I've got the next big one for you. A firm that hires out laser hardening cells to tool and die shops wants a six-axis arm on a floor stand, complete with its laser head. With the integrators who would take the same unit, that's about 1,000 a year. Units go out for a few weeks, get driven into things by people who have never programmed a robot, and come back covered in metal dust and coolant mist. Whatever gets bent or worn has to be changed quickly.

It carries 60 kg at the flange, head included, at 2.05 m reach. The load can put 200 N m on the fourth and fifth axes and 105 N m on the last. Speeds are 175°/s on the first three axes, then 250, 250 and 360. It swings 180° either way, the shoulder goes 150° forward and 90° back, the fifth axis bends 120° either way, and the fourth and last turn 400° either way. It should come back to a point within 0.2 mm at the flange, and stay put if the power fails. Tools mount to ISO 9409-1-100-6-M8. The stand puts the arm's mounting face 405 mm above the floor, because the workpiece tables are already set for that. Keep the footprint inside 1.2 m square and the lot under 800 kg. They supply a 4 kW diode optic (7 kg) and a thermal camera (2.6 kg); the fibre mustn't bend tighter than 150 mm. Our 480 V drive cabinet stays, with its 24 B power plug and two M23 plugs.

Factory cost has to stay under €32,000 without optic, camera and cabinet. We have machining, gear cutting, heat treatment, welding, sheet metal and paint in house, and the usual foundries, forges, die casters, extruders, plastics and rubber moulders, board assemblers and drive suppliers outside.

The designer's answer:

**What the shoulder has to hold**

I start at full stretch, because it sizes the shoulder and most of what follows. With links of 900 mm and 960 mm, a 175 mm step at the elbow and the shoulder 175 mm ahead of the swing axis, the wrist centre reaches 175 + 900 + √(960² + 175²) = 2,051 mm. A moment of 200 N m from 590 N puts the load's centre 0.34 m beyond the wrist, so it pulls 590 × 2.22 = 1,310 N m on axis 2. The arm's own weight adds about 1,870 N m: I estimate 191 kg m of mass times distance. The sum is near 3,200 N m.

A counterweight could take the arm's share, but 0.5 m behind the shoulder it would weigh 1,870 / 9.81 / 0.5 = 380 kg, which breaks the 800 kg limit. So the drive holds everything. A bought hollow cycloidal reducer rated at 3,300 N m should just do it, with a 20 N m motor through 75:25 teeth and 66:1. That is 198:1, and 20 × 198 × 0.88 = 3,480 N m, which the controller limits to 3,300. Only about 120 N m is spare. Axis 1 uses the same reducer with a 14 N m motor. Axis 3 needs about 1,150 N m and gets 1,390 from a smaller reducer of the same kind. The reducers contain the main bearings, so the links screw straight onto them.

A kilogram at the wrist costs 9.81 × 1.88 = 18 N m at the shoulder, so the spare torque is worth under 7 kg out there. That settles the materials. Base, frame and lower arm are ductile iron, where stiffness matters and weight costs less. Elbow housing, nose, tube and wrist are aluminium A356; iron would weigh about 2.6 times as much. At 1,000 a year all of these are sand cast over cores and machined at their seats. Weldments would need as much milling, plus fixtures, to get the same hollow shapes.

The lower arm stands beside the frame, not in a fork, so it can fold past it both ways. Near its foot it is a box of roughly 250 × 106 mm with 9 mm walls. At the drive's peak of 6,600 N m that gives about 20 MPa, so stiffness and casting set the wall.

**Getting torque into a slim wrist**

Each wrist motor weighs 4.6 kg. Moving those of axes 5 and 6 from the elbow to the wrist would add 9.2 × 9.81 × 0.97 = 88 N m at the shoulder, most of what is spare. So all three sit under the elbow's rear cover. One turns the tube; the other two drive concentric shafts through it.

At the far end I could buy two more precision reducers. The cost target decides against that: each shaft turns a spur pair and a spiral bevel pair of 13:59 in the cheeks of the wrist fork, all cut in house. Axis 6 adds a 14:21 bevel pair in the tilting head. The ratios come to 60.2, 70.7 and 56.5. With 4.5 N m motors axis 4 has 260 N m against 200, or 240 when the reaction of the two shafts adds to it. Motor 5 also holds two thirds of the moment on axis 6, so it faces 200 + 70 = 270 N m and has 292. Axis 6 is limited to 130 N m for its bevel gears' sake, against 105.

The tube runs in two angular contact bearings. Its weakest section is the 80 mm journal over a 44 mm core. About 760 N m of load and own weight there gives 760,000 / 45,700 = 17 MPa. The journal meets its shoulder in a fillet of only 0.8 mm, which can treble that locally to about 50 MPa. Cast A356-T6 endures about 60, and hard stops add load, so the fillet must grow before the fatigue test.

Play matters more than strength here. The last wheel of axis 4 is split, and its ring is set against a master pinion, so that only about 0.01 mm of play is left at the tightest place. Every bevel mesh is shimmed to 0.04 mm. On the crown gear's 73.75 mm pitch radius that is 0.07 mm at the flange, before the spur stages add theirs.

Gears are 16MnCr5, case-hardened, with ground spur teeth; the large ones start as forgings. The six bevel gears are ball-milled gap by gap and lapped in pairs, so they must stay in pairs. It is slow work for 6,000 gears a year.

**A full turn, and something cheap to bend**

A fixed 36 mm pin meeting a fixed lug at 205 mm radius would stop the swing about 9° short of 180°. So the pin hangs from a pivot and swings 18° aside before it bears on its slot, which gives the full turn and still a hard stop. The drive's peak of 4,880 N m puts 24 kN on it. With 93 mm of lever to the slot's mouth, that is 24,000 × 93 / 4,580 = 490 MPa. In a harder crash the pin bends before the iron lug breaks, and it is changed by driving out one pivot pin. Rubber buffers stop axis 3 both ways and axis 2 backward.

**Cables inside, fibre outside**

The motor harness runs through the hollow reducers and the lower arm. It twists over 540 mm on axis 1 and 310 mm on axes 2 and 3. The worst is axis 3: half of 255° over 0.31 m, or 411° a metre, for resolver cables that bear 465. No wire crosses axes 4 to 6 inside the arm, so axes 4 and 6 can turn 400°. The fibre, water, air and the camera's data cable hang outside in one conduit, held by ball-joint clamps on the lower arm and on a tray over the elbow, with an open fork between them.

At the base a panel carries the three sockets, a board that counts motor turns on a battery, and six guarded buttons that each free one brake from a keyed supply. That gets a crashed arm off the work, once it is slung, since a freed axis can drop.

**Stand, building and repair**

The stand is welded from 150 × 150 × 6 mm tube, with three pads milled level after welding. I estimate 14 kN m of tilting moment in an emergency stop. On three M16 bolts at 260 mm radius that is at worst 14,000 / 0.39 = 36 kN on one.

Base, frame and lower arm are joined on a separate stand, where the base can be reached from below. Elbow and wrist are built on benches and screwed on as units. Harness, covers and oil follow, then the arm goes onto its pedestal and gets its head. Once the arm is propped, since the brakes sit in the motors, the oil is drained, and covers and plugs are off, each motor comes off whole with four screws, and 4 mm holes in neighbouring links show zero afterwards.

**Against the brief**

- 60 kg at 2.05 m: to be tested. On estimated masses axis 2 is at about 96% of its rating, before the conduit's weight, so the arm must be weighed with it, and lightened if it needs over 3,300 N m. The tube's journal needs a larger fillet and its fatigue test.
- Wrist moments: axis 6 met, 130 N m against 105. Axes 4 and 5 to be tested: 260 and 292 against 240 and 270 leave 8%, on assumed efficiencies. If these measure lower, the motors must grow.
- Speeds: met in rpm, one axis at a time: 5,775 of 6,000 on axes 1 and 2, 4,620 of 5,000 on axis 3, at most 3,390 of 4,000 in the wrist. Not shown under load: lifting at full stretch takes 3,200 × 3.05 / 0.88 = 11,100 W from axis 2's 5 kW motor and 1,150 × 3.05 / 0.88 = 4,000 W from axis 3's 2.6 kW one, and axis 5 can take 270 × 4.36 / 0.92 = 1,280 W from 1.2 kW. So the supplier must confirm these motors' torque at those speeds, or they must grow. With axes 4 and 5 at full speed in the wrong sense, motor 6 would need about 5,100 rpm and has 4,000, so the controller must slow the wrist.
- Swing: met; the lug pushes the pin 33 mm aside, and it can go 117 × tan 18° = 38. Bend: met by the bare arm, whose wrist is hollowed 5 mm clear of the flange; with the head on, its mast must first be turned aside of the tube. Shoulder: back met by the bare arm. The conduit's bracket ends 275 mm behind the arm's middle line, so at 90° back it passes 495 − 275 − 205 = 15 mm above the base; 50 mm more would meet it in the last few degrees. A weak spot remains: if the arm is driven hard into its rear buffer, the rubber gives up to 13 mm and lets it go 5.6° past 90°. The bracket then sinks 356 × sin 5.6° = 35 mm, and strikes the base if the swing is near zero, so bracket and clamp must move 25 mm nearer the arm. Forward missed; on this stand the arm meets the front beam at about 146°. Moving the beam won't cure that: at 150° the elbow's axis is 900 − 900 × cos 30° = 121 mm above the floor, and its housing reaches 130 mm down. Swung to the rear, the arm meets the base's top edge, 345 mm out and 205 mm up, at about 127°. Would 135° do, which also clears the stand's corners, and 120° over the base's rear?
- 400° on axes 4 and 6: met by the bare arm. With the head on, the wrist must be straightened first, and the conduit doesn't follow every combination. Do you need the full turns with the head on?
- Fibre radius: missed near the ends of the ranges, where I estimate 134 mm. The working pose keeps more than 190 mm, so the cell's program must stay in a smaller space. Beginners won't keep to that, so the controller must block every pose that bends the fibre tighter than 150 mm, overstretches the conduit or drives the arm into its head, base or stand. Those poses must first be measured, with the conduit on its bracket.
- 0.2 mm: to be tested. The lapped bevel gears are the risk.
- Holding without power: to be tested. Every motor has a brake that closes unfed, but its holding torque and the drop before it bites must be measured.
- Flange, plugs and 405 mm: met, with six M8 on a 100 mm circle, one 24 B and two M23 sockets, and 15 + 200 + 150 + 15 + 25 = 405 mm.
- Footprint: met by the stand, 950 × 1,000 mm over the feet; the process conduit reaches the floor outside the 1.2 m square, which it has to leave anyway for the laser source. The floor behind the stand must stay clear for its loop.
- Mass: met on estimate, about 680 kg of 800.
- Dust and mist: to be tested. The base's bottom plate and its gasket reach 14 mm over the rear wall and are screwed to it; if they ended at the wall's inner face, they would have nothing to seal on. One corner of the elbow's side cover is rounded by only 8 mm, because at 27 mm the screw hole beside it would break out by 2 mm.
- Quick repair: to be tested. Motors and stop pin come out without taking the arm apart, but a badly bent pin could jam in its slot.
- Cost: not costed; parts and hours must still be priced against the €32,000. In-house wrist gearing, one large reducer used twice and one wrist motor used three times serve it.

The model that follows still has the shoulder's 150° forward, and keeps it until you answer. Its release waits for these changes, the costing, the controller's limits, the tests and your two answers.

design.py (build123d, millimetres) builds the pieces and their assembly, and ends with product, the parts list, where each made piece names the folder of its shop programs. Its other words: bodies: what moves as one, the first standing still; joins: how the copies of a body hold; joints: a tree, each at 0 in the pose drawn; stops: copies that meet at the end of a range; loops: pins that close a linkage; couples: gears, screws, belts and cables; followers: pushed along until they touch; order: each copy with the way it comes from, and how far; show: about six seconds of the product at work; stands: false if it is held, hung or bolted down; mounted: what a wall, door or bench holds; pushed: stays until it is moved on; yearly: how many are made in a year; spec: the ratings, loads, sizes and flows of such a product; drives: what moves each axis; tools: tool points with their payload; harnesses: wires and cables with their ends, holds and runs, cut to length; tolerances: datums, sizes and fits that matter, by piece. Part 1 of 6:

FILE: design.py
"""Six-axis arm, 60 kg and 2.05 m, on a pedestal, with a laser hardening head."""
import math
from collections import defaultdict
from functools import cache
from typing import NamedTuple

from build123d import *


# ---------------------------------------------------------------- axes
SHOULDER_X, SHOULDER_Z = 175, 495
ARM_LENGTH = 900
ELBOW_RISE = 175
WRIST_X = 960
FLANGE_X = 135
POSE = (35, -10.5, 20.5, 0, 80, 35)
RANGES = ((-180, 180), (-90, 150), (-180, 75), (-400, 400), (-125, 120), (-400, 400))
SPEEDS = (175, 175, 175, 250, 250, 360)

# ---------------------------------------------------------------- shop practice
DRAFT = 1.5
STOCK = 3
PLAY = 0.04
DIAMOND_PLAY, DOWEL_POSITION = 0.04, 0.05  # off the head of a diamond pin; the zone in which a reamed hole for it or its dowel lies
MILLED_PLAY = 0.12  # more at a pilot that is too large for the boring head
TIGHT, SHRUNK = 0.06, 0.09  # twice the tolerance of a ground and of a turned seat
GEAR_GRIP = 0.03  # r5 under a keyed gear, which is pressed on cold: the fit carries the reversing torque, and the key only clocks it
RING_GRIP = 0.01  # M7 round a bearing's outer ring in steel, k5 in its inner ring
WARM_GRIP = {26: 0.03, 28: 0.04, 37: 0.04, 42: 0.04, 47: 0.04, 110: 0.08}  # by outer ring: aluminium is warmed to 120 deg C for it, and still grips by 0.01 at 80 deg C
FIT, SNUG = 0.01, 0.02  # k5 under a bearing or a motor's pinion, f6 under what is pushed on by hand
SHIM = 0.5  # as drawn; the fitter picks 0.1 to 1 to set backlash or preload
LEAD_IN = 0.5
GASKET, GASKET_GAP = 1, 0.8
FOAM, FOAM_GAP = 2, 1.4
O_RING_CORD, O_RING_WIDTH, O_RING_DEPTH = 2, 2.7, 1.6
PITCH = {3: 0.5, 4: 0.7, 5: 0.8, 6: 1, 8: 1.25, 10: 1.5, 12: 1.75, 16: 2}
CLEARANCE = {3: 3.4, 4: 4.5, 5: 5.5, 6: 6.6, 8: 9, 10: 11, 12: 13.5, 16: 17.5}
PLUG_D, HEAD_PLUG_D, PLUG_PITCH = 12, 20, 1.5
PLUGS = {PLUG_D: (17, 3, 12), HEAD_PLUG_D: (25, 4, 14)}  # DIN 908: collar, its height, length of thread
MARK_D = 4  # each axis has a hole in both of its links: at zero, a pin in the one points at the other

# ---------------------------------------------------------------- pedestal
PEDESTAL_W, PEDESTAL_FRONT, PEDESTAL_REAR = 730, 420, 360
BEAM, BEAM_WALL, BEAM_R = 150, 6, 12
LEG_H = 200
FOOT, FOOT_T, FOOT_OUT = 315, 15, 110
GUSSET_W, GUSSET_H, GUSSET_T = 85, 160, 15
DECK_T, DECK_INSET = 15, 30
PAD_W, PAD_D, PAD_T, PAD_STOCK = 150, 110, 25, 5
VENT_D = 8
ANCHORS = [(-122, -30), (122, -90)]
LEVELLERS = [(-125, -125), (-5, -90), (-125, 125)]
SPARE_HOLES = [(-50, -122)]
BEAM_Z = FOOT_T + LEG_H
MOUNT_Z = BEAM_Z + BEAM + DECK_T + PAD_T


# ---------------------------------------------------------------- main drives
class Reducer(NamedTuple):
    """A hollow cycloidal reducer. z runs from the case's mounting face toward the output."""
    flange_d: float
    flange_t: float
    case_d: float
    case_top: float
    spigot_d: float
    carrier_d: float
    out: float
    floor: float  # where the gear room ends
    tube_d: float
    screw: int
    case_r: float
    case_angles: tuple
    dowel_angle: float
    out_r: float
    out_count: int
    teeth: int  # of the centre gear
    ratio: int


class Motor(NamedTuple):
    """A servo motor with brake and resolver. z runs from its face along the shaft."""
    side: float
    length: float
    corner: float
    spigot_d: float
    hole_r: float
    screw: int
    flange_t: float
    shaft_d: float
    shoulder: float
    shaft_end: float
    key: float  # 0 for a plain shaft
    end_screw: int
    cover: float = 36  # what the end cover takes of the length


LARGE = Reducer(336, 20, 282, 98, 0, 244, 120, 0, 60, 12, 154, tuple(a for a in range(10, 360, 20) if a % 180 != 170), 170, 106, 24, 75, 66)
SMALL = Reducer(236, 16, 196, 46, 190, 180, 52, -68, 50, 10, 108, tuple(11.25 + 22.5 * k for k in range(16)), 0, 78, 20, 60, 66)
CASE_SCREW_LENGTH, CASE_RINGS = 35, {LARGE: 275, SMALL: 195}
JACK_ANGLES = (40, 220)
SWING_MOTOR = Motor(150, 290, 25, 95, 88, 10, 14, 28, 6, 53, 8, 8, 235)
FLUTE_R, FLUTE_END = 12, 245  # over the screws of the swing motor, in its cover
SHOULDER_MOTOR = Motor(165, 195, 29, 95, 88, 10, 14, 28, 6, 53, 8, 8)
ELBOW_MOTOR = Motor(120, 195, 22, 95, 71, 8, 14, 28, 6, 53, 8, 8)
WRIST_MOTOR = Motor(90, 140, 16, 80, 50, 6, 8, 16, 4, 30, 0, 5)
MAIN_MODULE, MAIN_PINION = 2, 25
GEAR_FROM, GEAR_TO, CARRIER_FROM, MOTOR_WALL = 8, 24, 36, 28  # from the gear room's floor
PINION_LENGTH, PINION_FACE, PINION_HOLE = 48, 20, 60
HOB_ROOM = {1: 11, 2: 17}  # by module: between a pinion's teeth and its journal
TUBE_BORE, TUBE_LIP, TUBE_SEAL, TUBE_SEAL_W = 44, 3, 15, 8
TRUNK_D, BRANCH_D, GROMMET_W = 28, 22, 10  # the harness below and above the shoulder
# the bracket that holds the harness on axis 2 or 3, a long way out from the reducer; from the axis
OUTRIGGER_T, OUTRIGGER_REACH, OUTRIGGER_OFFSET, OUTRIGGER_FOOT, OUTRIGGER_SCREWS = 4, 136, -16, (-78, -20, 54), [(-66, 42), (-32, 42)]

# ---------------------------------------------------------------- base
DRUM_R, DRUM_LOW, DRUM_SHOULDER, DRUM_TOP = 232, 10, 100, 132
BASE_WALL = 13
BASE_BOLT_R, BASE_FOOT_H = 260, 40
BOX_REAR, BOX_HALF, BOX_TOP = -345, 165, 205
SWING_Z = 190  # face of the frame on reducer 1
BASE_FLOOR = 50
WINDOW_HALF, WINDOW_LOW, WINDOW_TOP = 135, 36, 180
PANEL_T, BOTTOM_T = 4, 2
LUG_HALF, LUG_TOP = 14, 162

# ---------------------------------------------------------------- frame
SKIRT_R = 176
HEAD_R, HEAD_NEAR, HEAD_FAR = 192, -57, 13
SHOULDER_Y = -12  # face of the frame under reducer 2
SWING_MOTOR_Z = 300
PIN_X, PIN_D, PIN_LOW, PIN_MOUTH, PIN_PIVOT, PIN_SWING = 205, 36, 138, 243, 279, 18
LEDGE, LEDGE_END, LEDGE_BUFFER = (-16, 37, 344, 378), -110, (10, -84)  # x from, to, z from, to
BUFFER_W, BUFFER_H, BUFFER_SEAT = 50, 24, 4

# ---------------------------------------------------------------- lower arm
ARM_PARTING = -165
ARM_WALL = 9
# z, half width, inner face, outer face, chamfer
ARM_ROWS = [(-90, 130, -116, -207, 54), (-25, 129, -116, -218, 53), (42, 125, -116, -222, 49), (150, 116, -116, -227, 41), (260, 114, -116, -233, 38), (370, 112, -117, -240, 38),
            (480, 105, -130, -247, 38), (590, 99, -142, -253, 38), (700, 97, -144, -256, 38), (800, 96, -144, -256, 38), (880, 93, -144, -250, 38)]
ARM_LEDGE, ARM_LEDGE_HALF = 42, 118  # where the channel round the foot's screws ends
ARM_DOME = [(ARM_PARTING - 0.5, 91), (-226, 67)]  # y, radius
ARM_FOOT_R, ARM_FOOT_FACE, ARM_FOOT_SEAT = 134, -112, -152
ARM_TOP_R, ARM_TOP_FACE, ARM_TOP_SEAT = 110, -161, -183
ARM_WINDOWS = [(114, 100, 66), (846, 76, 80)]  # z, width, height
WINDOW_FACES = [(-225.3, 2.7), (-253.2, -4.8)]  # y and lean of the arm's face there
ARM_DRAIN = (0, -61)
ARM_TABS, TAB_SCREWS, TAB_CLIP = [(-238, 186), (-260, 752)], [(-28, 0), (28, 0)], (22, -25)  # y and z of the two plates for the user cables' clips
ARM_BOSSES = [(-53, -238, 222), (53, -238, 222), (-55, -260, 527), (55, -260, 527), *[(x, y, z) for y, z in ARM_TABS for x, _ in TAB_SCREWS]]
DAMPER_AT, DAMPER_W, DAMPER_H = (116, -146, 341), 54, 18
DAMPER_NUT_X = 98
FOOT_RIB, FOOT_RIB_END = (-90, 75, 148, 184), -64  # stop of axis 2: x from, to, z from, to
TOP_RIB, TOP_RIB_END = (-78, 72, 734, 778), -121  # stop of axis 3
ELBOW_DAMPER_AT, ELBOW_DAMPER = (-132.5, 756), (22, 44, 15)

# ---------------------------------------------------------------- elbow; x along the tube, y and z from axis 4
ELBOW_Y = -113  # face of the housing under reducer 3
ELBOW_NEAR, ELBOW_PARTING, ELBOW_FAR = -118, 30, 185
ELBOW_REAR, SEAM_X, NOSE_SEAT, NOSE_END = -55, 125, 180, 360
COVER_REAR, COVER_WALL = -162, 5
ELBOW_OUTLINE = [(-118, -68, 25), (-62, -122, 30), (30, -146, 60), (150, -141, 30), (185, -110, 20), (185, 80, 25), (115, 144, 30), (30, 150, 0), (-66, 146, 25), (-118, 92, 25)]
NOSE_SCREWS = [(-102, 55), (-102, -55), (-54, 122), (25, 132), (100, 126), (164, 68), (169, 5), (158, -118), (40, -131), (-34, -112)]
NOSE_BOSSES, SPARE_BOSSES, NOSE_BOSS_X = [(-88, -84), (-60, -108)], [(88, -84), (60, -108)], 272
NOSE_PAD_X, NOSE_PAD_Z, NOSE_BAND_X, POCKET_W = 330, 100, 138, 24
STRUT_BOSSES = [(64, 118), (128, 118)]
STOP_LUG_Y, STOP_LUG, NOSE_LUG_Z = -140, (96, 122, -47, -10), -125
TRAY_BOSSES, TRAY_Y = [(-26, 283), (88, 283), (-26, 205)], -123
WRIST_MOTOR_X, GEAR_WALL_X = 40, 60
FINE_MODULE, WRIST_PINION, IDLER_WHEEL, OUTER_WHEEL, INNER_WHEEL = 1, 17, 137, 137, 73
ROLL_MODULE, ROLL_PINION, ROLL_WHEEL = 1.5, 17, 127
IDLER_ANGLE = -31
WHEEL_W, INNER_WHEEL_X, OUTER_WHEEL_X = 12, 86, 105
INNER_BEARING_X, IDLER_REAR_X, IDLER_FRONT_X = 78, 78, 166
RETAINER_T, RETAINER_RIM, RETAINER_ANGLES, ACCESS_D, SHAFT_STUB = 3, 11, (60, 180, 300), 9, 3
BACKLASH_RING_X, ROLL_GEAR_X, ROLL_GEAR_END = 124, 142, 162

# ---------------------------------------------------------------- tube and wrist
TUBE_REAR, TUBE_SHOULDER, TUBE_END = 172, 338, 742
# x, half width, half height, chamfer, radius
TUBE_ROWS = [(363, 60, 60, 33, 50), (400, 57, 57, 30, 22), (500, 54, 54, 28, 16), (600, 51, 51, 26, 16), (655, 50, 50, 25, 16)]
FLARE_ROWS = [(655, 50, 50, 25, 16), (672, 54, 52, 25, 18), (688, 69, 60, 25, 22), (701, 88, 72, 24, 28), (712, 100, 81, 24, 34)]
WRIST_FLANGE_X, WRIST_NEAR, WRIST_FAR, CHEEK_R = 762, -100, 90, 100
WRIST_SCREWS = [(s * y, t * 66) for s in (-1, 1) for y in (42, 62) for t in (-1, 1)]
SPUR_ROOM_FROM, SPUR_ROOM_TO, SPUR_ROOM_R = 715, 760.5, 39
SPUR_MODULE, SUN_TEETH, SIDE_TEETH = 1.25, 30, 58
SUN_BORE, SUN_TAPER, SUN_SCREW, SUN_WASHER = 13, 1 / 10, 5, (5.3, 14, 2)
SIDE_WHEEL_X, SIDE_WHEEL_LENGTH, SIDE_HUB, SIDE_WASHER = 728, 36, 5, 5
OUTER_FRONT_X, PINION_SHOULDER_X, PINION_NECK, PINION_PASSAGE = 696, 858, 30, 39
BEVEL_MODULE, BEVEL_PINION, CROWN_TEETH, BEVEL_FACE, BEVEL_SHIFT, SPIRAL = 2.5, 13, 59, 24, 0.15, 35
CUP_RING_BORE, CUP_CLAMP_D, CUP_CLAMP_T, CUP_SCREW_R = 44, 72, 5, 29
HEAD_MODULE, CROSS_TEETH, FLANGE_TEETH, HEAD_FACE, HEAD_SHIFT = 4, 14, 21, 16, 0.15
CROSS_BORE, CAP_BEARING_Y, AXLE_BEARING_Y = 20, 52, 48
FLANGE_BORE, FLANGE_TAPER, FLANGE_GEAR_X, NECK_BEARINGS = 24.8, 1 / 10, 25, (55, 87)
CROWN_WEB, CROWN_BACK, CROWN_BORE, CROWN_SCREW_R = 19, 27, 64, 41  # from the cones' apex
TILT_R, TILT_HALF, TILT_BORE, FORK_HALF, FORK_WALL = 92, 29, 100, 31, 5
HUB_D, HUB_T, HUB_BODY, HUB_SCREW_R, HUB_ANGLES = 130, 8.5, 96, 56.5, (30, 80, 115, 150, 210, 245, 280, 330)
CHEEK_BORE, CHEEK_COVER_D, CHEEK_COVER_T, CHEEK_SCREW_R = 150, 180, 6, 82
CHEEK_ANGLES = range(20, 360, 45)
NECK_D, NECK_END = 57, 114
FLANGE_D, FLANGE_PILOT, FLANGE_SCREW_R = 125, 63, 50  # ISO 9409-1-100-6-M8
WRIST_PLUG, WRIST_MARK = (838, -30), (106, 18)

# bore, outside, width
ROLL_BEARING, OUTER_BEARING, INNER_BEARING = (80, 110, 16), (30, 42, 7), (10, 26, 8)
IDLER_BEARING, NEEDLE_BEARING, AXLE_BEARING = (15, 42, 13), (20, 28, 16), (15, 32, 9)
SWING_NEEDLES, PINION_NEEDLES = (55, 68, 25), (28, 37, 20)
TAPER_BEARING, PINION_BEARING, WRIST_BEARING, COVER_BEARING = (25, 47, 15), (20, 47, 15.25), (25, 47, 12), (30, 47, 12)
# ISO 355: width of the cone, width of the cup, the cup's small bore, contact angle
TAPERED = {TAPER_BEARING: (15, 11.5, 37.4, 16), PINION_BEARING: (14, 12, 37.3, 13), COVER_BEARING: (12, 9, 39.6, 12)}
CONE_EDGE = 0.6  # at the back of a cone's bore; a shaft's fillet is no larger
CUP_STEP = {size: size[2] - cup for size, (_, cup, _, _) in TAPERED.items()}  # the cone stands out of its cup by this
ROLL_SEAL, HUB_SEAL, FLANGE_SEAL, OUTER_SEAL, INNER_SEAL = (90, 110, 12), (130, 145, 5), (32, 47, 7), (30, 42, 7), (14, 26, 7)
CIRCLIPS = {42: (44.5, 1.75), 47: (49.5, 1.75)}  # DIN 472: groove, thickness
SHAFT_CIRCLIPS = {10: (9.6, 1), 15: (14.3, 1)}  # DIN 471

# ---------------------------------------------------------------- dress and head
SHEET_T = 3
TRAY_PATH, TRAY_FAR = [(440, 376), (-108, 376), (-195, 324), (-231, 260)], 25
CONDUIT_D, CLAMP_RISE, CLAMP_SCREW = 66, 44, 46
STAY_TURN, CLAMP_DIP, FITTING_LEAN, FITTING_TURN, FITTING_RISE = 6, 16, 29, -6, 15  # how the ball joints of the two clamps and of the end fitting are set
HOSE_Y, TRAY_CLAMP_X, STAY_Y, STAY_CLAMP, STAY_LEAN = -60, 422, -135, (-216, 370), 12
LEAD_D, LEAD_CLIP_X, LEAD_CLIP_SEAT, LEAD_CLIP_TURN = 6, 494, -54.5, 222  # the tool lead's clip under the tube
HEAD_CLIP, HEAD_CLIP_TURN = (-10, -112), 90  # and the one on the far gusset
ADAPTER_D, ADAPTER_H, ADAPTER_SCREW_R = 140, 80, 58
PLATE_T, HEAD_HALF = 10, 72
HEAD_BACK_Y, HEAD_FRONT_Y, HEAD_LOW, HEAD_TOP = -222, -375, -395, 338
ROOF_REAR, SHELF_Z, OPTIC_Y = 103, 317, -305
FRONT_SCREW_Z, SHELF_SCREW_X, PEG_Z = (-126, -200, -274, -348), (-68, -34, 34, 68), (-100, -313)
OPTIC_SCREWS = [(x, z) for x in (-25, 25) for z in (-150, -280)]
CAMERA_SCREWS = [(-346, -345), (-346, -382)]

X, Y, Z = Vector(1, 0, 0), Vector(0, 1, 0), Vector(0, 0, 1)
SLOPE = math.tan(math.radians(DRAFT))


# ================================================================ sketches and features
def spot(axis, level, u=0, v=0):
    """The point at a level along an axis; u and v are the other two coordinates, in the order x, y, z."""
    return Vector(level, u, v) if axis.X else Vector(u, level, v) if axis.Y else Vector(u, v, level)


def polar(r, angle, centre=(0, 0)):
    return centre[0] + r * math.cos(math.radians(angle)), centre[1] + r * math.sin(math.radians(angle))


def ring(r, angles, centre=(0, 0)):
    return [polar(r, a, centre) for a in angles]


def oblong(u0, u1, v0, v1, r=0):
    return [(u0, v0, r), (u1, v0, r), (u1, v1, r), (u0, v1, r)]


def outline(axis, level, corners):
    """A face across an axis, from corners (u, v) or (u, v, radius)."""
    points = [spot(axis, level, *c[:2]) for c in corners]
    ends, edges = [], []
    for k, (p, c) in enumerate(zip(points, corners)):
        r = c[2] if len(c) > 2 else 0
        a, b = (points[k - 1] - p).normalized(), (points[(k + 1) % len(points)] - p).normalized()
        half = math.radians(a.get_angle(b)) / 2
        ends.append((p + a * (r / math.tan(half)), p + b * (r / math.tan(half)), r and p + (a + b).normalized() * (r / math.sin(half) - r)))
    for k, (start, end, middle) in enumerate(ends):
        if (start - end).length > 1e-6:
            edges.append(Edge.make_three_point_arc(start, middle, end))
        if (end - ends[(k + 1) % len(ends)][0]).length > 1e-6:
            edges.append(Edge.make_line(end, ends[(k + 1) % len(ends)][0]))
    return Face(Wire(edges))


def inset(corners, by):
    """The same corners with every side moved inward."""
    points = [Vector(*c[:2]) for c in corners]
    hand = math.copysign(1, sum(points[k - 1].cross(p).Z for k, p in enumerate(points)))
    moved = []
    for k, (p, c) in enumerate(zip(points, corners)):
        a, b = (p - points[k - 1]).normalized(), (points[(k + 1) % len(points)] - p).normalized()
        q = p + Z.cross(a + b) * (hand * by / (1 + a.dot(b)))
        r = c[2] if len(c) > 2 else 0
        moved.append((q.X, q.Y, r and max(r - by * math.copysign(1, hand * a.cross(b).Z), 2)))
    return moved


def lofted(axis, sections, ruled=True):
    """A solid through sections (level, corners)."""
    return Solid.make_loft([outline(axis, level, corners).outer_wire() for level, corners in sections], ruled)


def prism(axis, start, end, corners, draft=0):
    if draft:
        return lofted(axis, [(start, corners), (end, inset(corners, abs(end - start) * math.tan(math.radians(draft))))])
    return Solid.extrude(outline(axis, start, corners), spot(axis, end - start))


def drum(axis, corners, centre=(0, 0)):
    """A solid of revolution from corners (radius, level) or (radius, level, rounding)."""
    solid = Solid.revolve(outline(Y, 0, corners), 360, Axis.Z)
    return Plane(spot(axis, 0, *centre), x_dir=spot(axis, 0, 1, 0), z_dir=spot(axis, 1)).location * solid


def cone(axis, start, end, r, centre=(0, 0), draft=DRAFT):
    return drum(axis, [(0, start), (r, start), (r - abs(end - start) * math.tan(math.radians(draft)), end), (0, end)], centre)


def chamfered(profile):
    """Corners (radius, z) of a turned profile that is given as (diameter, z) or (diameter, z, chamfer)."""
    points, corners = [Vector(c[0] / 2, c[1]) for c in profile], []
    for k, (p, c) in enumerate(zip(points, profile)):
        near = [p + (q - p).normalized() * c[2] for q in (points[k - 1], points[(k + 1) % len(points)])] if len(c) > 2 else [p]
        corners += [(q.X, q.Y) for q in near]
    return corners


def half_section(profile):
    return outline(Y, 0, chamfered(profile))


def sleeve(bore, outside, start, end, edge=LEAD_IN):
    return [(bore, start, edge), (outside, start, edge), (outside, end, edge), (bore, end, edge)]


def strip(path, t):
    """The section of a sheet along a middle line, bent at an inside radius of one thickness."""
    points, sides = [Vector(*p) for p in path], {1: [], -1: []}
    for k, p in enumerate(points):
        a = (p - points[k - 1] if k else points[1] - p).normalized()
        b = (points[k + 1] - p).normalized() if k + 1 < len(points) else a
        for side in sides:
            q, bend = p + Z.cross(a + b) * (side * t / 2 / (1 + a.dot(b))), side * a.cross(b).Z
            sides[side].append((q.X, q.Y, 0 if abs(bend) < 1e-6 else t if bend > 0 else 2 * t))
    return sides[1] + sides[-1][::-1]


class Holes(NamedTuple):
    """Holes whose mouths lie at a level and look toward out.
    kind: drill, through, flat (flat floor), seat (finished to size, with a lead-in), plain seat, ream, ream through, tap, tap through, sink, groove."""
    out: Vector
    level: float
    at: list
    d: float
    depth: float
    kind: str = "through"
    above: float = 0  # metal that is cleared over the mouth
    rough: float = 0  # the hole that is there before
    pitch: float = 0

    def lead(self):
        return self.pitch or PITCH[self.d]

    def profile(self):
        r, top = self.d / 2, [(0, self.above), (self.d / 2, self.above)]
        if self.kind == "seat":
            top = [(0, self.above + 0.1), (r + LEAD_IN, self.above + 0.1), (r + LEAD_IN, 0), (r, -LEAD_IN)]
        if self.kind == "sink":
            return top + [(0, -r)]
        if self.kind == "drill":
            return top + [(r, -self.depth), (0, -self.depth - 0.364 * r)]
        if self.kind == "ream" and self.rough:  # reamed as deep as it is drilled
            return top + [(r, -self.depth - 1), (0, -self.depth - 1 - 0.364 * r)]
        if self.kind in ("tap", "ream"):
            core, deeper = (r - self.lead() / 2, 3 * self.lead()) if self.kind == "tap" else (r - 0.05, 1)
            return top + [(r, -self.depth), (core, -self.depth), (core, -self.depth - deeper), (0, -self.depth - deeper - 0.364 * core)]
        return top + [(r, -self.depth), (0, -self.depth)]

    def solids(self):
        tool = Solid.revolve(outline(Y, 0, self.profile()), 360, Axis.Z)
        return [facing(self.out, self.level, p) * tool for p in self.at]


class Flat(NamedTuple):
    """A milled face at a level that looks toward out: the metal within corners is taken off over a height."""
    out: Vector
    level: float
    corners: list
    height: float = STOCK + 1
    cutter: float = 50

    def solids(self):
        return [Solid.extrude(outline(self.out, self.level, self.corners), self.out * self.height)]


def facing(out, level=0, centre=(0, 0), angle=0):
    """The place of a round piece: its z along out, its x at an angle from u toward v."""
    return Plane(spot(out, level, *centre), x_dir=spot(out, 0, *polar(1, angle)), z_dir=out).location


def cut(*solids):
    add(list(solids), mode=Mode.SUBTRACT)


def machine(features):
    for out in dict.fromkeys(tuple(feature.out) for feature in features):
        cut(*[solid for feature in features if tuple(feature.out) == out for solid in feature.solids()])


def pour(casting):
    """The rough casting: its outer body less its cores."""
    body, cores = casting
    add(body)
    for core in cores:
        cut(core)


def tapped(out, level, at, d, depth):
    return Holes(out, level, at, d, depth, "tap")


def passing(out, level, at, screw, depth):
    return Holes(out, level, at, CLEARANCE[screw], depth)


def oil_port(out, level, at, depth, above=6, d=PLUG_D):
    collar, _, length = PLUGS[d]
    return [Holes(out, level, at, collar + 3, 0, "flat", above), Holes(out, level, at, d - PLUG_PITCH, depth, "drill"),
            Holes(out, level, at, d, length + 3, "tap", pitch=PLUG_PITCH, rough=d - PLUG_PITCH)]


def countersunk(out, level, at, screw, depth):
    return [passing(out, level, at, screw, depth), Holes(out, level, at, 2.24 * screw, 0, "sink")]


def zero_mark(out, level, at, depth=5):
    return Holes(out, level, [at], MARK_D, depth, "drill", 1)


def circlip_groove(out, level, at, bore):
    """For a ring that lies on a face at that level."""
    groove, t = CIRCLIPS[bore]
    return Holes(out, level, at, groove, 0, "groove", t + 0.1, bore)


# ================================================================ teeth and keys
PRESSURE = math.radians(20)
# after hardening, spur teeth are ground and bevel gears are lapped in pairs; their flanks are drawn as finished, without crowning
BACKLASH = 0.04  # mm off each spur tooth
MAIN_BACKLASH = 0.12  # off the pinions of axes 1 to 3, whose wheels sit in a reducer with play at its pilot
BEVEL_BACKLASH = 0.04  # mm at the tightest place of a lapped pair, as the fitter sets it with the shims
KEY_DEPTHS = {4: (2.5, 1.8), 5: (3, 2.3), 6: (3.5, 2.8), 8: (4, 3.3)}  # DIN 6885: in the shaft, in the hub


def half_tooth(r, module, teeth, backlash):
    """Half the angle that an involute tooth takes up at a radius."""
    pressure = math.acos(min(module * teeth / 2 * math.cos(PRESSURE) / r, 1))
    return (math.pi / 2 - backlash / module) / teeth + math.tan(PRESSURE) - PRESSURE - math.tan(pressure) + pressure


def tip_d(module, teeth):
    return module * (teeth + 2)


def apart(module, *teeth):
    return module * sum(teeth) / 2


def tooth_gaps(module, teeth, level, backlash):
    """What the hob takes from round a spur gear; a tooth points along +x."""
    pitch = module * teeth / 2
    root, tip = pitch - 1.25 * module, pitch + 1.05 * module
    foot = max(root, pitch * math.cos(PRESSURE))
    edges = []
    for k in range(teeth):
        def point(r, side, k=k):
            return Vector(*polar(r, 360 * k / teeth + side * math.degrees(half_tooth(r, module, teeth, backlash))), level)
        for side in (-1, 1):
            edges.append(Edge.make_three_point_arc(*(point(r, side) for r in (foot, pitch, tip))))
            if foot > root:
                edges.append(Edge.make_line(point(root, side), point(foot, side)))
        edges += [Edge.make_line(point(tip, -1), point(tip, 1)), Edge.make_line(point(root, 1), point(root, -1, k + 1))]
    return Face(Wire.make_circle(tip + module, Plane.XY.offset(level)), [Wire(edges)])


def meshed(phase, teeth, other, toward):
    """The angle of a tooth of the gear that lies toward that angle and meshes with this one."""
    return toward + 180 + (180 - (phase - toward) * teeth) / other


class Bevel(NamedTuple):
    """A bevel gear with stub teeth and round roots; its apex is the origin, and at the heel a gap lies toward +x."""
    module: float
    teeth: int
    mate: int
    face: float
    shift: float
    run_out: float = 1.11  # how far the gaps reach, in lengths of the cone
    spiral: float = 0  # degrees; its mate has the other hand

    def length(self):
        return self.module * math.hypot(self.teeth, self.mate) / 2

    def toe(self):
        return 1 - self.face / self.length()

    def twist(self, size):
        """The degrees that a tooth has wound round the axis, from the heel to that size."""
        return math.degrees(math.tan(math.radians(self.spiral)) * math.log(size) * math.hypot(self.teeth, self.mate) / self.teeth)

    def wound(self, p):
        """Turns a point of a straight tooth onto the spiral one."""
        return p.rotate(Axis.Z, self.twist(p.length / self.length()))

    def point(self, rise, across=0, size=1):
        """On the back cone, a rise above the pitch circle; size scales it toward the apex."""
        angle = math.atan2(self.teeth, self.mate)
        return Vector(self.module * self.teeth / 2 + rise * math.cos(angle), across, self.module * self.mate / 2 - rise * math.sin(angle)) * size

    def rim(self):
        """The blank's corners (diameter, z): under the toe, toe, heel, under the heel."""
        top, under = (0.8 + self.shift) * self.module, (self.shift - 1.5) * self.module
        return [(2 * p.X, p.Z) for p in (self.point(under, 0, self.toe()), self.point(top, 0, self.toe()), self.point(top), self.point(under))]

    def flank(self):
        """Points (rise, across) of one side of a gap: the root's middle, then the spherical involute from its foot to its top."""
        pitch, length = math.atan2(self.teeth, self.mate), self.length()
        base, points = math.asin(math.sin(pitch) * math.cos(PRESSURE)), []

        def involute(angle):
            return math.acos(math.cos(angle) / math.cos(base)) / math.sin(base) - math.acos(math.tan(base) / math.tan(angle)) if angle > base else 0
        for height in (-0.75, -0.6, -0.4, -0.1, 0.4, 0.95):
            angle = pitch + math.atan((height + self.shift) * self.module / length)
            half = (math.pi / 2 - 2 * self.shift * math.tan(PRESSURE) + BEVEL_BACKLASH / 2 / self.module) / self.teeth + involute(angle) - involute(pitch)
            ray = Vector(*polar(math.sin(angle), math.degrees(half)), math.cos(angle)).rotate(Axis.Y, -math.degrees(pitch))
            points.append((length * ray.X / ray.Z, length * ray.Y / ray.Z))
        lean = Edge.make_spline([Vector(p) for p in points]).tangent_at(0)
        root = (self.shift - 1) * self.module if self.spiral else points[0][0] - points[0][1] * (1 - lean.Y) / lean.X
        return [(root, 0), *points]

    def gaps(self, phase=0):
        root, *flank = self.flank()
        foot, top, wires, start = flank[0], flank[-1], [], self.toe() - (0.04 if self.spiral else 0.11)
        steps = 4 + int(abs(self.twist(start)) / 15) if self.spiral else 1
        for size in (start * (self.run_out / start) ** (k / steps) for k in range(steps + 1)):
            def point(p, side):
                q, middle = self.wound(self.point(p[0], side * p[1], size)), self.wound(self.point(0, 0, size))
                return q * (middle.dot(middle) / q.dot(middle))
            over = (top[0] + self.module, top[1])
            wires.append(Wire([Edge.make_spline([point(p, -1) for p in flank[::-1]]),
                               Edge.make_three_point_arc(point(foot, -1), point(root, 1), point(foot, 1)),
                               Edge.make_spline([point(p, 1) for p in flank]),
                               *Wire.make_polygon([point(top, 1), point(over, 1), point(over, -1), point(top, -1)], close=False).edges()]))
        gap = Solid.make_loft(wires, not self.spiral)
        return [gap.rotate(Axis.Z, 360 * (k + phase) / self.teeth) for k in range(self.teeth)]


PINION_TEETH = Bevel(BEVEL_MODULE, BEVEL_PINION, CROWN_TEETH, BEVEL_FACE, BEVEL_SHIFT, 1.14, SPIRAL)
CROWN = Bevel(BEVEL_MODULE, CROWN_TEETH, BEVEL_PINION, BEVEL_FACE, -BEVEL_SHIFT, 1.03, -SPIRAL)
CROSS_BEVEL = Bevel(HEAD_MODULE, CROSS_TEETH, FLANGE_TEETH, HEAD_FACE, HEAD_SHIFT, 1.05)
FLANGE_BEVEL = Bevel(HEAD_MODULE, FLANGE_TEETH, CROSS_TEETH, HEAD_FACE, -HEAD_SHIFT, 1.05)
KEY_LENGTHS = {4: 12, 5: 18, 6: 25, 8: 36}


def keyseat(d, key, middle):
    return Flat(X, d / 2 - KEY_DEPTHS[key][0], oblong(-key / 2, key / 2, middle - KEY_LENGTHS[key] / 2, middle + KEY_LENGTHS[key] / 2, key / 2), key, key - 1)


def hexagon(across, angle=0):
    return ring(across / math.sqrt(3), [angle + 60 * k for k in range(6)])


class Round(NamedTuple):
    """A turned piece: its profile, and what is cut into it afterwards."""
    profile: list
    features: list = []
    teeth: tuple = ()  # module, count, from, to
    keyway: tuple = ()  # bore, width, and where it ends if it is blind
    backlash: float = BACKLASH


def turned(piece):
    with BuildPart() as part:
        revolve(half_section(piece.profile), Axis.Z)
        machine(piece.features)
        if piece.keyway:
            bore, key, *blind = piece.keyway
            ends = [c[1] for c in piece.profile]
            cut(prism(Z, min(ends), max(blind or ends), oblong(0, bore / 2 + KEY_DEPTHS[key][1], -key / 2, key / 2)))
        if piece.teeth:
            module, count, start, end = piece.teeth
            extrude(tooth_gaps(module, count, start, piece.backlash), end - start, dir=Z, mode=Mode.SUBTRACT)
    return part.part


class Plate(NamedTuple):
    """A flat piece from z = 0 up: its outline, cut holes (u, v, d), windows, and what is drilled afterwards."""
    t: float
    corners: list
    holes: list = []
    windows: list = []
    features: list = []


def plate(piece):
    with BuildPart() as part:
        with BuildSketch():
            add(outline(Z, 0, piece.corners))
            for window in piece.windows:
                add(outline(Z, 0, window), mode=Mode.SUBTRACT)
            for u, v, d in piece.holes:
                with Locations((u, v)):
                    Circle(d / 2, mode=Mode.SUBTRACT)
        extrude(amount=piece.t, dir=Z)
        machine(piece.features)
    return part.part


def sized(points, d):
    return [(*p, d) for p in points]


# ================================================================ base
CENTRE = [(0, 0)]
BASE_BOLTS = ring(BASE_BOLT_R, (0, 120, 240))
SLEEVE_D, SLEEVE_DEPTH = 24, 8
SWING_OUT_Z = SWING_Z - LARGE.out
SWING_OUT_SCREWS = ring(LARGE.out_r, [a for a in range(0, 360, 15) if a % 45])
PANEL_SCREWS = [(y, z) for y in (-147, 147) for z in (45, 170)] + [(y, z) for y in (-55, 55) for z in (25, 191)]
BOTTOM_SCREWS = ring(225, (30, 90, 270, 330)) + [(x, y) for x in (-200, -320) for y in (-158, 158)] + [(BOX_REAR + 7.5, 0)]
BASE_CLIP, BASE_EARTH = (-190, 24, 44), (-200, -118, 62)
FEED_RIBS = [(-92, side * 200) for side in (-1, 1)]  # inside the drum; each widens from a rear foot up to its riser
CAP_X, CAP_Z = 200, 113
BASE_CLAMPING = Holes(Z, SWING_OUT_Z + 6, ring(134, range(0, 360, 45)), 6.8, 29)  # the mill holds it by these
BASE_PLUGS = BASE_CLAMPING._replace(d=8, depth=13, kind="tap through")  # and then set screws close them
BASE_FEATURES = [
    Flat(-Z, 0, oblong(-260, 380, -340, 340), cutter=20),
    Holes(-Z, BASE_FLOOR, SWING_OUT_SCREWS, 22, 0, "flat", STOCK),
    Holes(-Z, 0, BASE_BOLTS, 18.5, BASE_FOOT_H + STOCK),
    Holes(-Z, 0, BASE_BOLTS[1:], SLEEVE_D, SLEEVE_DEPTH + 0.5, "seat", rough=18.5),
    tapped(-Z, DRUM_LOW, BOTTOM_SCREWS, 5, 11),
    tapped(-Z, BASE_CLIP[2], [BASE_CLIP[:2]], 6, 13),
    Holes(-Z, BASE_EARTH[2], [BASE_EARTH[:2]], 20, 0, "flat", STOCK),
    tapped(-Z, BASE_EARTH[2], [BASE_EARTH[:2]], 5, 13),
    Holes(Z, SWING_OUT_Z + 6, CENTRE, LARGE.carrier_d + MILLED_PLAY, 6, "seat", rough=70),
    passing(Z, SWING_OUT_Z, SWING_OUT_SCREWS, LARGE.screw, SWING_OUT_Z - BASE_FLOOR),
    Holes(Z, BASE_FOOT_H, BASE_BOLTS, 36, 0, "flat", STOCK),
    Flat(-X, BOX_REAR, oblong(-240, 240, -60, 280), 8, 20),
    tapped(-X, BOX_REAR, PANEL_SCREWS, 6, 10),
    tapped(X, CAP_X + 1.5, [(0, CAP_Z)], 8, 12),
    Flat(-Z, 8, oblong(276, 330, -12, 12, 10), 9, 20),  # notch for a pry bar
    zero_mark(Z, DRUM_TOP, (0, SKIRT_R + 3)),
    BASE_PLUGS,
    BASE_CLAMPING]


@cache
def base_casting():
    low = DRUM_LOW
    box = oblong(BOX_REAR - 5.8, -120, -BOX_HALF - 1, BOX_HALF + 1, 12)
    with BuildPart() as body:
        add(prism(Z, low, BOX_TOP, box, 1.1))
        fillet(body.edges().group_by(Axis.Z)[-1], 6)
        for side in (-1, 1):  # a gusset from each rear foot up the box
            add(lofted(Z, [(z, oblong(-173 + lean, -159 - lean, side * 140, side * y, 4)) for z, y, lean in ((BASE_FOOT_H, 236, 0), (74, 192, 0.7), (190, 172, 2.9))]))
        cut(cone(Z, BOX_TOP + 1, DRUM_SHOULDER + 10, DRUM_R + 4))
        add(drum(Z, [(0, low), (DRUM_R + 1, low), (DRUM_R - 1.5, DRUM_SHOULDER, 10), (DRUM_R - 18, DRUM_TOP, 8), (0, DRUM_TOP)]))
        # front foot between two cheeks
        add(lofted(Z, [(low, oblong(150, 297, -59, 59, 8)), (BASE_FOOT_H + 4, oblong(152, 296, -58, 58, 8)), (DRUM_TOP + 1, oblong(165, 222, -55, 55, 8))]))
        cut(prism(Z, DRUM_TOP + 2, BASE_FOOT_H + 2, oblong(CAP_X, 340, -46, 46, 22), 2))
        add(prism(Z, low, -STOCK, oblong(238, 294, -42, 42, 8), 3))
        for side in (-1, 1):
            add(prism(Z, low, BASE_FOOT_H + 2, oblong(-176, -92, side * 140, side * 256, 14), DRAFT))
            add(prism(Z, low, -STOCK, oblong(-170, -98, side * 200, side * 254, 12), 3))
            # ribs over the shoulder of the drum
            for angle in (28, 52, 76, 100):
                add(prism(Z, DRUM_SHOULDER, DRUM_TOP + 2, oblong(180, DRUM_R - 8, -15, 15, 6), 4).rotate(Axis.Z, side * angle))
        add(prism(Z, DRUM_SHOULDER, LUG_TOP, oblong(-250, -184, -LUG_HALF - 1.5, LUG_HALF + 1.5, 4), DRAFT))  # stop lug
        cut(drum(Z, [(0, SWING_OUT_Z + 6), (146, SWING_OUT_Z + 6, 6), (149, DRUM_TOP + 5), (0, DRUM_TOP + 5)]))
    inner, roof = DRUM_R - BASE_WALL, DRUM_TOP - BASE_WALL
    with BuildPart() as room:
        add(prism(Z, low, BOX_TOP - BASE_WALL, oblong(BOX_REAR + 15, -170, -BOX_HALF + 14, BOX_HALF - 14, 10), DRAFT))
        cut(cone(Z, BOX_TOP, DRUM_SHOULDER - 4, DRUM_R + 17))
        add(drum(Z, [(0, low), (inner - 1, low), (inner - 3, DRUM_SHOULDER - 3, 8), (inner - 14, roof, 6), (162, roof, 6), (159, BASE_FLOOR - 2, 10),
                     (50, BASE_FLOOR - 2, 10), (36, SWING_OUT_Z + 6), (34, SWING_OUT_Z + 36), (0, SWING_OUT_Z + 36)]))
        cut(prism(Z, DRUM_TOP, 26, oblong(CAP_X - 18, 260, -60, 60, 20), DRAFT))
        cut(*[cone(Z, DRUM_TOP, low, 30, at, 6) for at in FEED_RIBS])
        cut(cone(Z, DRUM_TOP, BASE_CLIP[2], 12, BASE_CLIP[:2]), cone(Z, DRUM_TOP, BASE_EARTH[2] - 2, 10.5, BASE_EARTH[:2]))
        add(prism(X, BOX_REAR - 10, BOX_REAR + 25, oblong(-WINDOW_HALF, WINDOW_HALF, WINDOW_LOW, WINDOW_TOP, 14)))
    return body.part, [room.part]


def make_base():
    with BuildPart() as part:
        pour(base_casting())
        machine(BASE_FEATURES)
    return part.part


# ================================================================ turning frame
SHOULDER = (SHOULDER_X, SHOULDER_Z)
MOTOR_OFFSET, SHOULDER_MOTOR_ANGLE = apart(MAIN_MODULE, MAIN_PINION, LARGE.teeth), 16
SWING_MOTOR_AT, SHOULDER_MOTOR_AT = (-MOTOR_OFFSET, 0), polar(MOTOR_OFFSET, SHOULDER_MOTOR_ANGLE, SHOULDER)
PIN_SLOT = PIN_D / 2 / math.cos(math.radians(PIN_SWING)) + (PIN_PIVOT - PIN_MOUTH) * math.tan(math.radians(PIN_SWING))
PIVOT_D, PIVOT_LENGTH = 16, 80

CROWN_PAD_Z, CROWN_STEP, CROWN_PAD_SCREW = SHOULDER_Z + HEAD_R + 10, 4, (SHOULDER_X, -42)
FRAME_CLIP, SHOULDER_BOSS_Y = (43, 40, 605), SHOULDER_Y + MOTOR_WALL
FRAME_BOSSES = [FRAME_CLIP, *[(SHOULDER_X + x, SHOULDER_BOSS_Y, SHOULDER_Z + z) for x, z in OUTRIGGER_SCREWS]]
JUNCTION_X, JUNCTION_SCREWS = -177, [(-44, 284), (44, 284)]
SKIRT_CLIP = (-20, -140, 246)
SWING_REACH = SWING_MOTOR_Z - SWING_Z - MOTOR_WALL  # how much longer the swing pinion is than the other two
SWING_JOURNAL = SWING_MOTOR.shoulder + PINION_LENGTH + SWING_REACH - PINION_FACE - HOB_ROOM[MAIN_MODULE]  # where it ends, from the motor's face
WELL_D, WELL_FLOOR = 72, SWING_MOTOR_Z - SWING_JOURNAL
CABLE_POCKET = [(-20, 226, 8), (122, 226, 14), (122, 292, 14), (62, 322, 20), (34, 352, 10), (-20, 352, 6)]
POCKET_BACK, POCKET_CORNER = -40, 16  # its wall toward the lower arm, and the fillet where that meets the motor's seat
NECK_WEB = [(-38, 240), (8, 240), (8, 356), (-16, 356), (-16, 344), (-4, 344, 6), (-21, 296, 12), (-38, 296)]  # x and z
WEB_SECTION = [(0, 230), (0, 360), (-55, 360), (-55, 295, 12), (-70, 293), (-70, 230)]  # y and z


def motor_holes(motor, centre):
    return ring(motor.hole_r, (45, 135, 225, 315), centre)


def motor_seat(out, level, centre, motor, hole, depth):
    return [Holes(out, level, [centre], hole, depth, "flat"), Holes(out, level, [centre], motor.spigot_d, 4, "seat", rough=hole),
            tapped(out, level, motor_holes(motor, centre), motor.screw, 14 if motor.screw == 6 else 19)]


def case_seat(out, level, centre, reducer, through=()):
    """Threads, dowel hole and tube seal for a reducer's case; through: the angles at which the threads go right through."""
    floor = level + sum(out) * reducer.floor
    return [tapped(out, level, ring(reducer.case_r, [a for a in reducer.case_angles if a not in through], centre), reducer.screw, CASE_SCREW_LENGTH - reducer.flange_t + 3),
            *[Holes(out, level, ring(reducer.case_r, through, centre), reducer.screw, MOTOR_WALL, "tap through")] * bool(through),
            Holes(out, level, ring(reducer.case_r, [reducer.dowel_angle], centre), 8, 10, "ream", rough=7.9 * (reducer is LARGE)),
            Holes(out, floor, [centre], reducer.tube_d - 2 * TUBE_LIP, 42, "flat"),
            Holes(out, floor, [centre], reducer.tube_d + TUBE_SEAL, TUBE_SEAL_W, "seat", rough=reducer.tube_d - 2 * TUBE_LIP)]


SKIRT_HOLES = Holes(-Z, SWING_Z, ring(LARGE.case_r, (50, 70, 90, 110, 130, 230, 290, 310)), 10.2, 52)  # these tap holes go right through, and the mill holds it by them
FRAME_FEATURES = [
    Flat(-Z, SWING_Z - 6, oblong(-250, 250, -250, 250), 8),
    Holes(-Z, SWING_Z - 6, CENTRE, LARGE.flange_d + MILLED_PLAY, 6, "seat"),
    *case_seat(-Z, SWING_Z, (0, 0), LARGE),
    Flat(-Z, PIN_MOUTH, oblong(PIN_X - 22, PIN_X + 70, -110, 110, 10), 22, 20),
    Flat(-Z, PIN_PIVOT + 22, oblong(PIN_X - 18.5, PIN_X + 18.5, -PIN_SLOT, PIN_SLOT, 18), PIN_PIVOT + 22 - PIN_MOUTH, 20),
    Holes(-Y, SHOULDER_Y - 12, [SHOULDER], LARGE.flange_d + MILLED_PLAY, 12, "seat", 1),
    *case_seat(-Y, SHOULDER_Y, SHOULDER, LARGE, [a for a in LARGE.case_angles if 20 < a < 220 or a > 320]),  # blind under the motor's O-ring
    Flat(-Y, HEAD_NEAR, oblong(LEDGE[0] - 25, LEDGE[1] + 25, LEDGE[3], LEDGE[3] + 25, 10), HEAD_NEAR - LEDGE_END, 20),
    tapped(Z, LEDGE[3], [LEDGE_BUFFER], 6, 11),
    zero_mark(-Y, HEAD_NEAR, (SHOULDER_X + FOOT_RIB[1] + 3, SHOULDER_Z + FOOT_RIB[2] + 16)),
    zero_mark(Y, SKIRT_R, (0, SWING_Z + 10), 2),
    Flat(Y, SHOULDER_Y + MOTOR_WALL, oblong(130, 440, 400, 680), cutter=40),
    *motor_seat(Y, SHOULDER_Y + MOTOR_WALL, SHOULDER_MOTOR_AT, SHOULDER_MOTOR, PINION_HOLE, MOTOR_WALL + 1),
    *oil_port(Y, HEAD_FAR - 1, ring(118, (100, 260), SHOULDER), 25, 20),
    *[tapped(Y, y, [(x, z)], 6, 14) for x, y, z in FRAME_BOSSES],
    Flat(Z, 262, oblong(JUNCTION_X - 25, JUNCTION_X, -120, 120, 10), 42, 20),
    Flat(Z, SKIRT_CLIP[2], oblong(-110, -30, 108, 190, 10), 8, 20),
    Flat(Z, SWING_MOTOR_Z, oblong(-230, -34.5, -120, 120, 10), 6, 20),
    Flat(Z, SKIRT_CLIP[2], oblong(-60, 20, -190, -128, 10), 8, 20),
    *motor_seat(Z, SWING_MOTOR_Z, SWING_MOTOR_AT, SWING_MOTOR, PINION_HOLE, 0)[1:],  # the pinion's well is cored, and its taper leads the bearing in
    Holes(Z, WELL_FLOOR + 32, [SWING_MOTOR_AT], SWING_NEEDLES[1] - 2 * RING_GRIP, 32, "plain seat", rough=PINION_HOLE),
    *oil_port(Z, 238, [(-38, 112)], 49, 14),
    Holes(Z, SWING_MOTOR_Z, motor_holes(SWING_MOTOR, SWING_MOTOR_AT)[::3], 22, 0, "flat", 6),
    tapped(Z, SKIRT_CLIP[2], [SKIRT_CLIP[:2]], 6, 13),
    Flat(Z, CROWN_PAD_Z, oblong(120, 230, -80, -28, 10), CROWN_STEP + 2, 20),
    tapped(Z, CROWN_PAD_Z, [CROWN_PAD_SCREW], 12, 19),
    SKIRT_HOLES,
    tapped(-X, JUNCTION_X, JUNCTION_SCREWS, 6, 11),
    Holes(X, PIN_X + PIVOT_LENGTH, [(0, PIN_PIVOT)], PIVOT_D, 1.5 * PIVOT_LENGTH, "ream")]


def waisted(u0, u1, v0, v1, r, middle=0):
    """A rounded oblong whose ends lean in, for draft, from a parting at v = middle."""
    low, high = (middle - v0) * SLOPE * 1.5, (v1 - middle) * SLOPE * 1.5
    return [(u0, middle), (u0 + low, v0, r), (u1 - low, v0, r), (u1, middle), (u1 - high, v1, r), (u0 + high, v1, r)]


def gabled(low, top, half):
    """A section (y, z) whose top and bottom lean in from a parting at y = 0."""
    lean = half * math.tan(math.radians(1.1))
    return [(0, low), (half, low + lean), (half, top - lean), (0, top), (-half, top - lean), (-half, low + lean)]


@cache
def frame_casting():
    low = SWING_Z - 6 - 2 * STOCK
    with BuildPart() as body:
        add(drum(Z, [(0, low), (SKIRT_R, low), (SKIRT_R, 230, 14), (90, 244), (0, 248)]))
        # the neck flows from the skirt into the head
        add(lofted(Z, [(222, waisted(-66, 150, -96, 104, 84)), (256, waisted(-40, 256, -68, 80, 44)), (294, waisted(-19, 284, -57, 62, 16))], False))
        add(lofted(Z, [(294, waisted(-19, 284, -57, 62, 16)), (345, waisted(-4, 311, -56, 36, 12)), (410, waisted(4, 345, -55, 11, 8))]))
        add(drum(Y, [(0, HEAD_NEAR), (HEAD_R - 1.5, HEAD_NEAR, 6), (HEAD_R, 0), (HEAD_R - 0.4, HEAD_FAR, 6), (0, HEAD_FAR)], SHOULDER))
        add(prism(Y, 0, SHOULDER_Y + MOTOR_WALL + STOCK, [(*p, 16) for p in ring(118, (45, 135, 225, 315), SHOULDER_MOTOR_AT)], DRAFT))
        add(prism(Y, 0, LEDGE_END, oblong(LEDGE[0] - 1, LEDGE[1] + 3, LEDGE[2], LEDGE[3] + STOCK + 2, 6), 1.1))
        add(lofted(Z, [(225, waisted(-174, -10, -92, 92, 60)), (275, waisted(-179, -16, -79, 79, 14)), (SWING_MOTOR_Z - 3, waisted(-179, -16, -78, 78, 14))])
            & prism(X, -200, 0, gabled(200, SWING_MOTOR_Z - 3.5, 100)))
        add(prism(Z, 290, 310, waisted(-179, -35, -77.5, 77.5, 14)) & prism(X, -200, 0, gabled(280, SWING_MOTOR_Z + 4, 100)))
        add(prism(Y, 0, -72, NECK_WEB, DRAFT) & prism(X, -40, 10, WEB_SECTION))  # blends the neck's rear edge into the motor's seat and the ledge
        add(prism(Z, SHOULDER_Z + HEAD_R - 12, CROWN_PAD_Z + 6, waisted(SHOULDER_X - 30, SHOULDER_X + 30, HEAD_NEAR + 1, HEAD_FAR - 1, 6)))
        add(prism(X, -200, 400, gabled(low + 0.2, CROWN_PAD_Z + CROWN_STEP, 180)), mode=Mode.INTERSECT)
        for x, y, z in FRAME_BOSSES:
            add(cone(Y, 0, y, 14, (x, z), 3))
        for side, x in ((1, SKIRT_CLIP[0]), (-1, -70)):
            add(prism(Y, -50 * side, side * (SKIRT_CLIP[1] - 10), oblong(x - 13, x + 13, 215, SKIRT_CLIP[2] + 5, 5), DRAFT))
        add([cone(Z, 285, SWING_MOTOR_Z + 2, 10, at, 0) for at in motor_holes(SWING_MOTOR, SWING_MOTOR_AT)[::3]])
        cut(prism(Y, 80, 1, oblong(230, 274, 292, 336, 12), 3))  # lightening pocket
        cut(prism(Y, 80, 1, oblong(-30, 34, 330, 404, 14), 3))  # way for the harness up along axis 1
        cut(drum(Y, [(0, SHOULDER_Y - STOCK), (164, SHOULDER_Y - STOCK, 3), (165, SHOULDER_Y - 12), (175, SHOULDER_Y - 12, 2), (177, -110), (0, -110)], SHOULDER))
    # cable pocket, pinion well and the slot of the stop pin
    pocket = prism(Y, POCKET_BACK, 135, CABLE_POCKET) & prism(Z, 200, 400, oblong(CABLE_POCKET[0][0], 200, POCKET_BACK, 200, POCKET_CORNER))
    pocket = pocket + prism(Y, -2, 30, oblong(70, 170, 250, 326, 10)) + prism(X, 100, 172, oblong(POCKET_BACK, 44, 240, 300, 10))
    throat, step = PINION_HOLE / 2 + 1, WELL_FLOOR + SWING_NEEDLES[2]
    well = drum(Z, [(0, low - 30), (throat, low - 30), (throat, step - 3), (WELL_D / 2, step + 5), (WELL_D / 2, SWING_MOTOR_Z + 30), (0, SWING_MOTOR_Z + 30)], SWING_MOTOR_AT)
    return body.part, [pocket, well, prism(Z, 215, PIN_PIVOT + 18, oblong(PIN_X - 15, PIN_X + 15, -23, 23, 14))]


def make_frame():
    with BuildPart() as part:
        pour(frame_casting())
        machine(FRAME_FEATURES)
    return part.part


# ================================================================ lower arm
ARM_TOP = (0, ARM_LENGTH)
ARM_FOOT_Y, ARM_TOP_Y = SHOULDER_Y - LARGE.out, ELBOW_Y - SMALL.out
FOOT_SCREWS, FOOT_INSIDE = ring(LARGE.out_r, range(165, 376, 15)), ring(LARGE.out_r, (75, 90, 105))
TOP_SCREWS, TOP_INSIDE = ring(SMALL.out_r, range(0, 181, 18), ARM_TOP), ring(SMALL.out_r, (252, 288), ARM_TOP)
ARM_CLIPS, ARM_EARTH = [(19, -180, 134), (0, -204, 816)], (-30, -180, 128)
STAY_X, STAY_SCREWS = -116, [(-165, 300), (-165, 345)]
RIB_ENDS = list(zip((-X, X), TOP_RIB))
ARM_FEATURES = [
    Holes(Y, ARM_FOOT_FACE, CENTRE, 2 * ARM_FOOT_R + 20, 0, "flat", STOCK + 1, 230),
    Holes(Y, ARM_FOOT_FACE, CENTRE, LARGE.carrier_d + MILLED_PLAY, ARM_FOOT_FACE - ARM_FOOT_Y, "seat", 6, 54),
    Holes(Y, ARM_TOP_FACE, [ARM_TOP], 2 * ARM_TOP_R + 4, 0, "flat", STOCK + 1, 160),
    Holes(Y, ARM_TOP_FACE, [ARM_TOP], SMALL.carrier_d + MILLED_PLAY, ARM_TOP_FACE - ARM_TOP_Y, "seat", STOCK, 44),
    passing(Y, ARM_FOOT_Y, FOOT_SCREWS + FOOT_INSIDE, LARGE.screw, ARM_FOOT_Y - ARM_FOOT_SEAT),
    passing(Y, ARM_TOP_Y, TOP_SCREWS + TOP_INSIDE, SMALL.screw, ARM_TOP_Y - ARM_TOP_SEAT),
    Holes(-Y, ARM_FOOT_SEAT, FOOT_SCREWS + FOOT_INSIDE, 20, 0, "flat", 20),
    Holes(-Y, ARM_TOP_SEAT, TOP_SCREWS + TOP_INSIDE, 20, 0, "flat", 14),
    *[tapped(-Y, y, [(x, z)], 6, 11) for x, y, z in ARM_BOSSES[4:] + ARM_CLIPS],
    zero_mark(-Y, -194, (0, ARM_LENGTH + 101), 2),
    Holes(-Y, ARM_EARTH[1], [ARM_EARTH[::2]], 20, 0, "flat", STOCK),
    tapped(-Y, ARM_EARTH[1], [ARM_EARTH[::2]], 5, 13),
    Holes(-Y, -215, [ARM_DRAIN], 12, 20),
    zero_mark(X, FOOT_RIB[1] - 1, (FOOT_RIB_END - 6, FOOT_RIB[2] + 16), 2),
    *[Holes(out, x, [ELBOW_DAMPER_AT], 6, 11, "tap", 1) for out, x in RIB_ENDS],
    Flat(Y, -190, oblong(DAMPER_AT[0], DAMPER_AT[0] + 25, 290, 392, 10), 72, 20),
    Flat(Y, -190, oblong(STAY_X - 25, STAY_X, 263, 382, 10), 48, 20)]
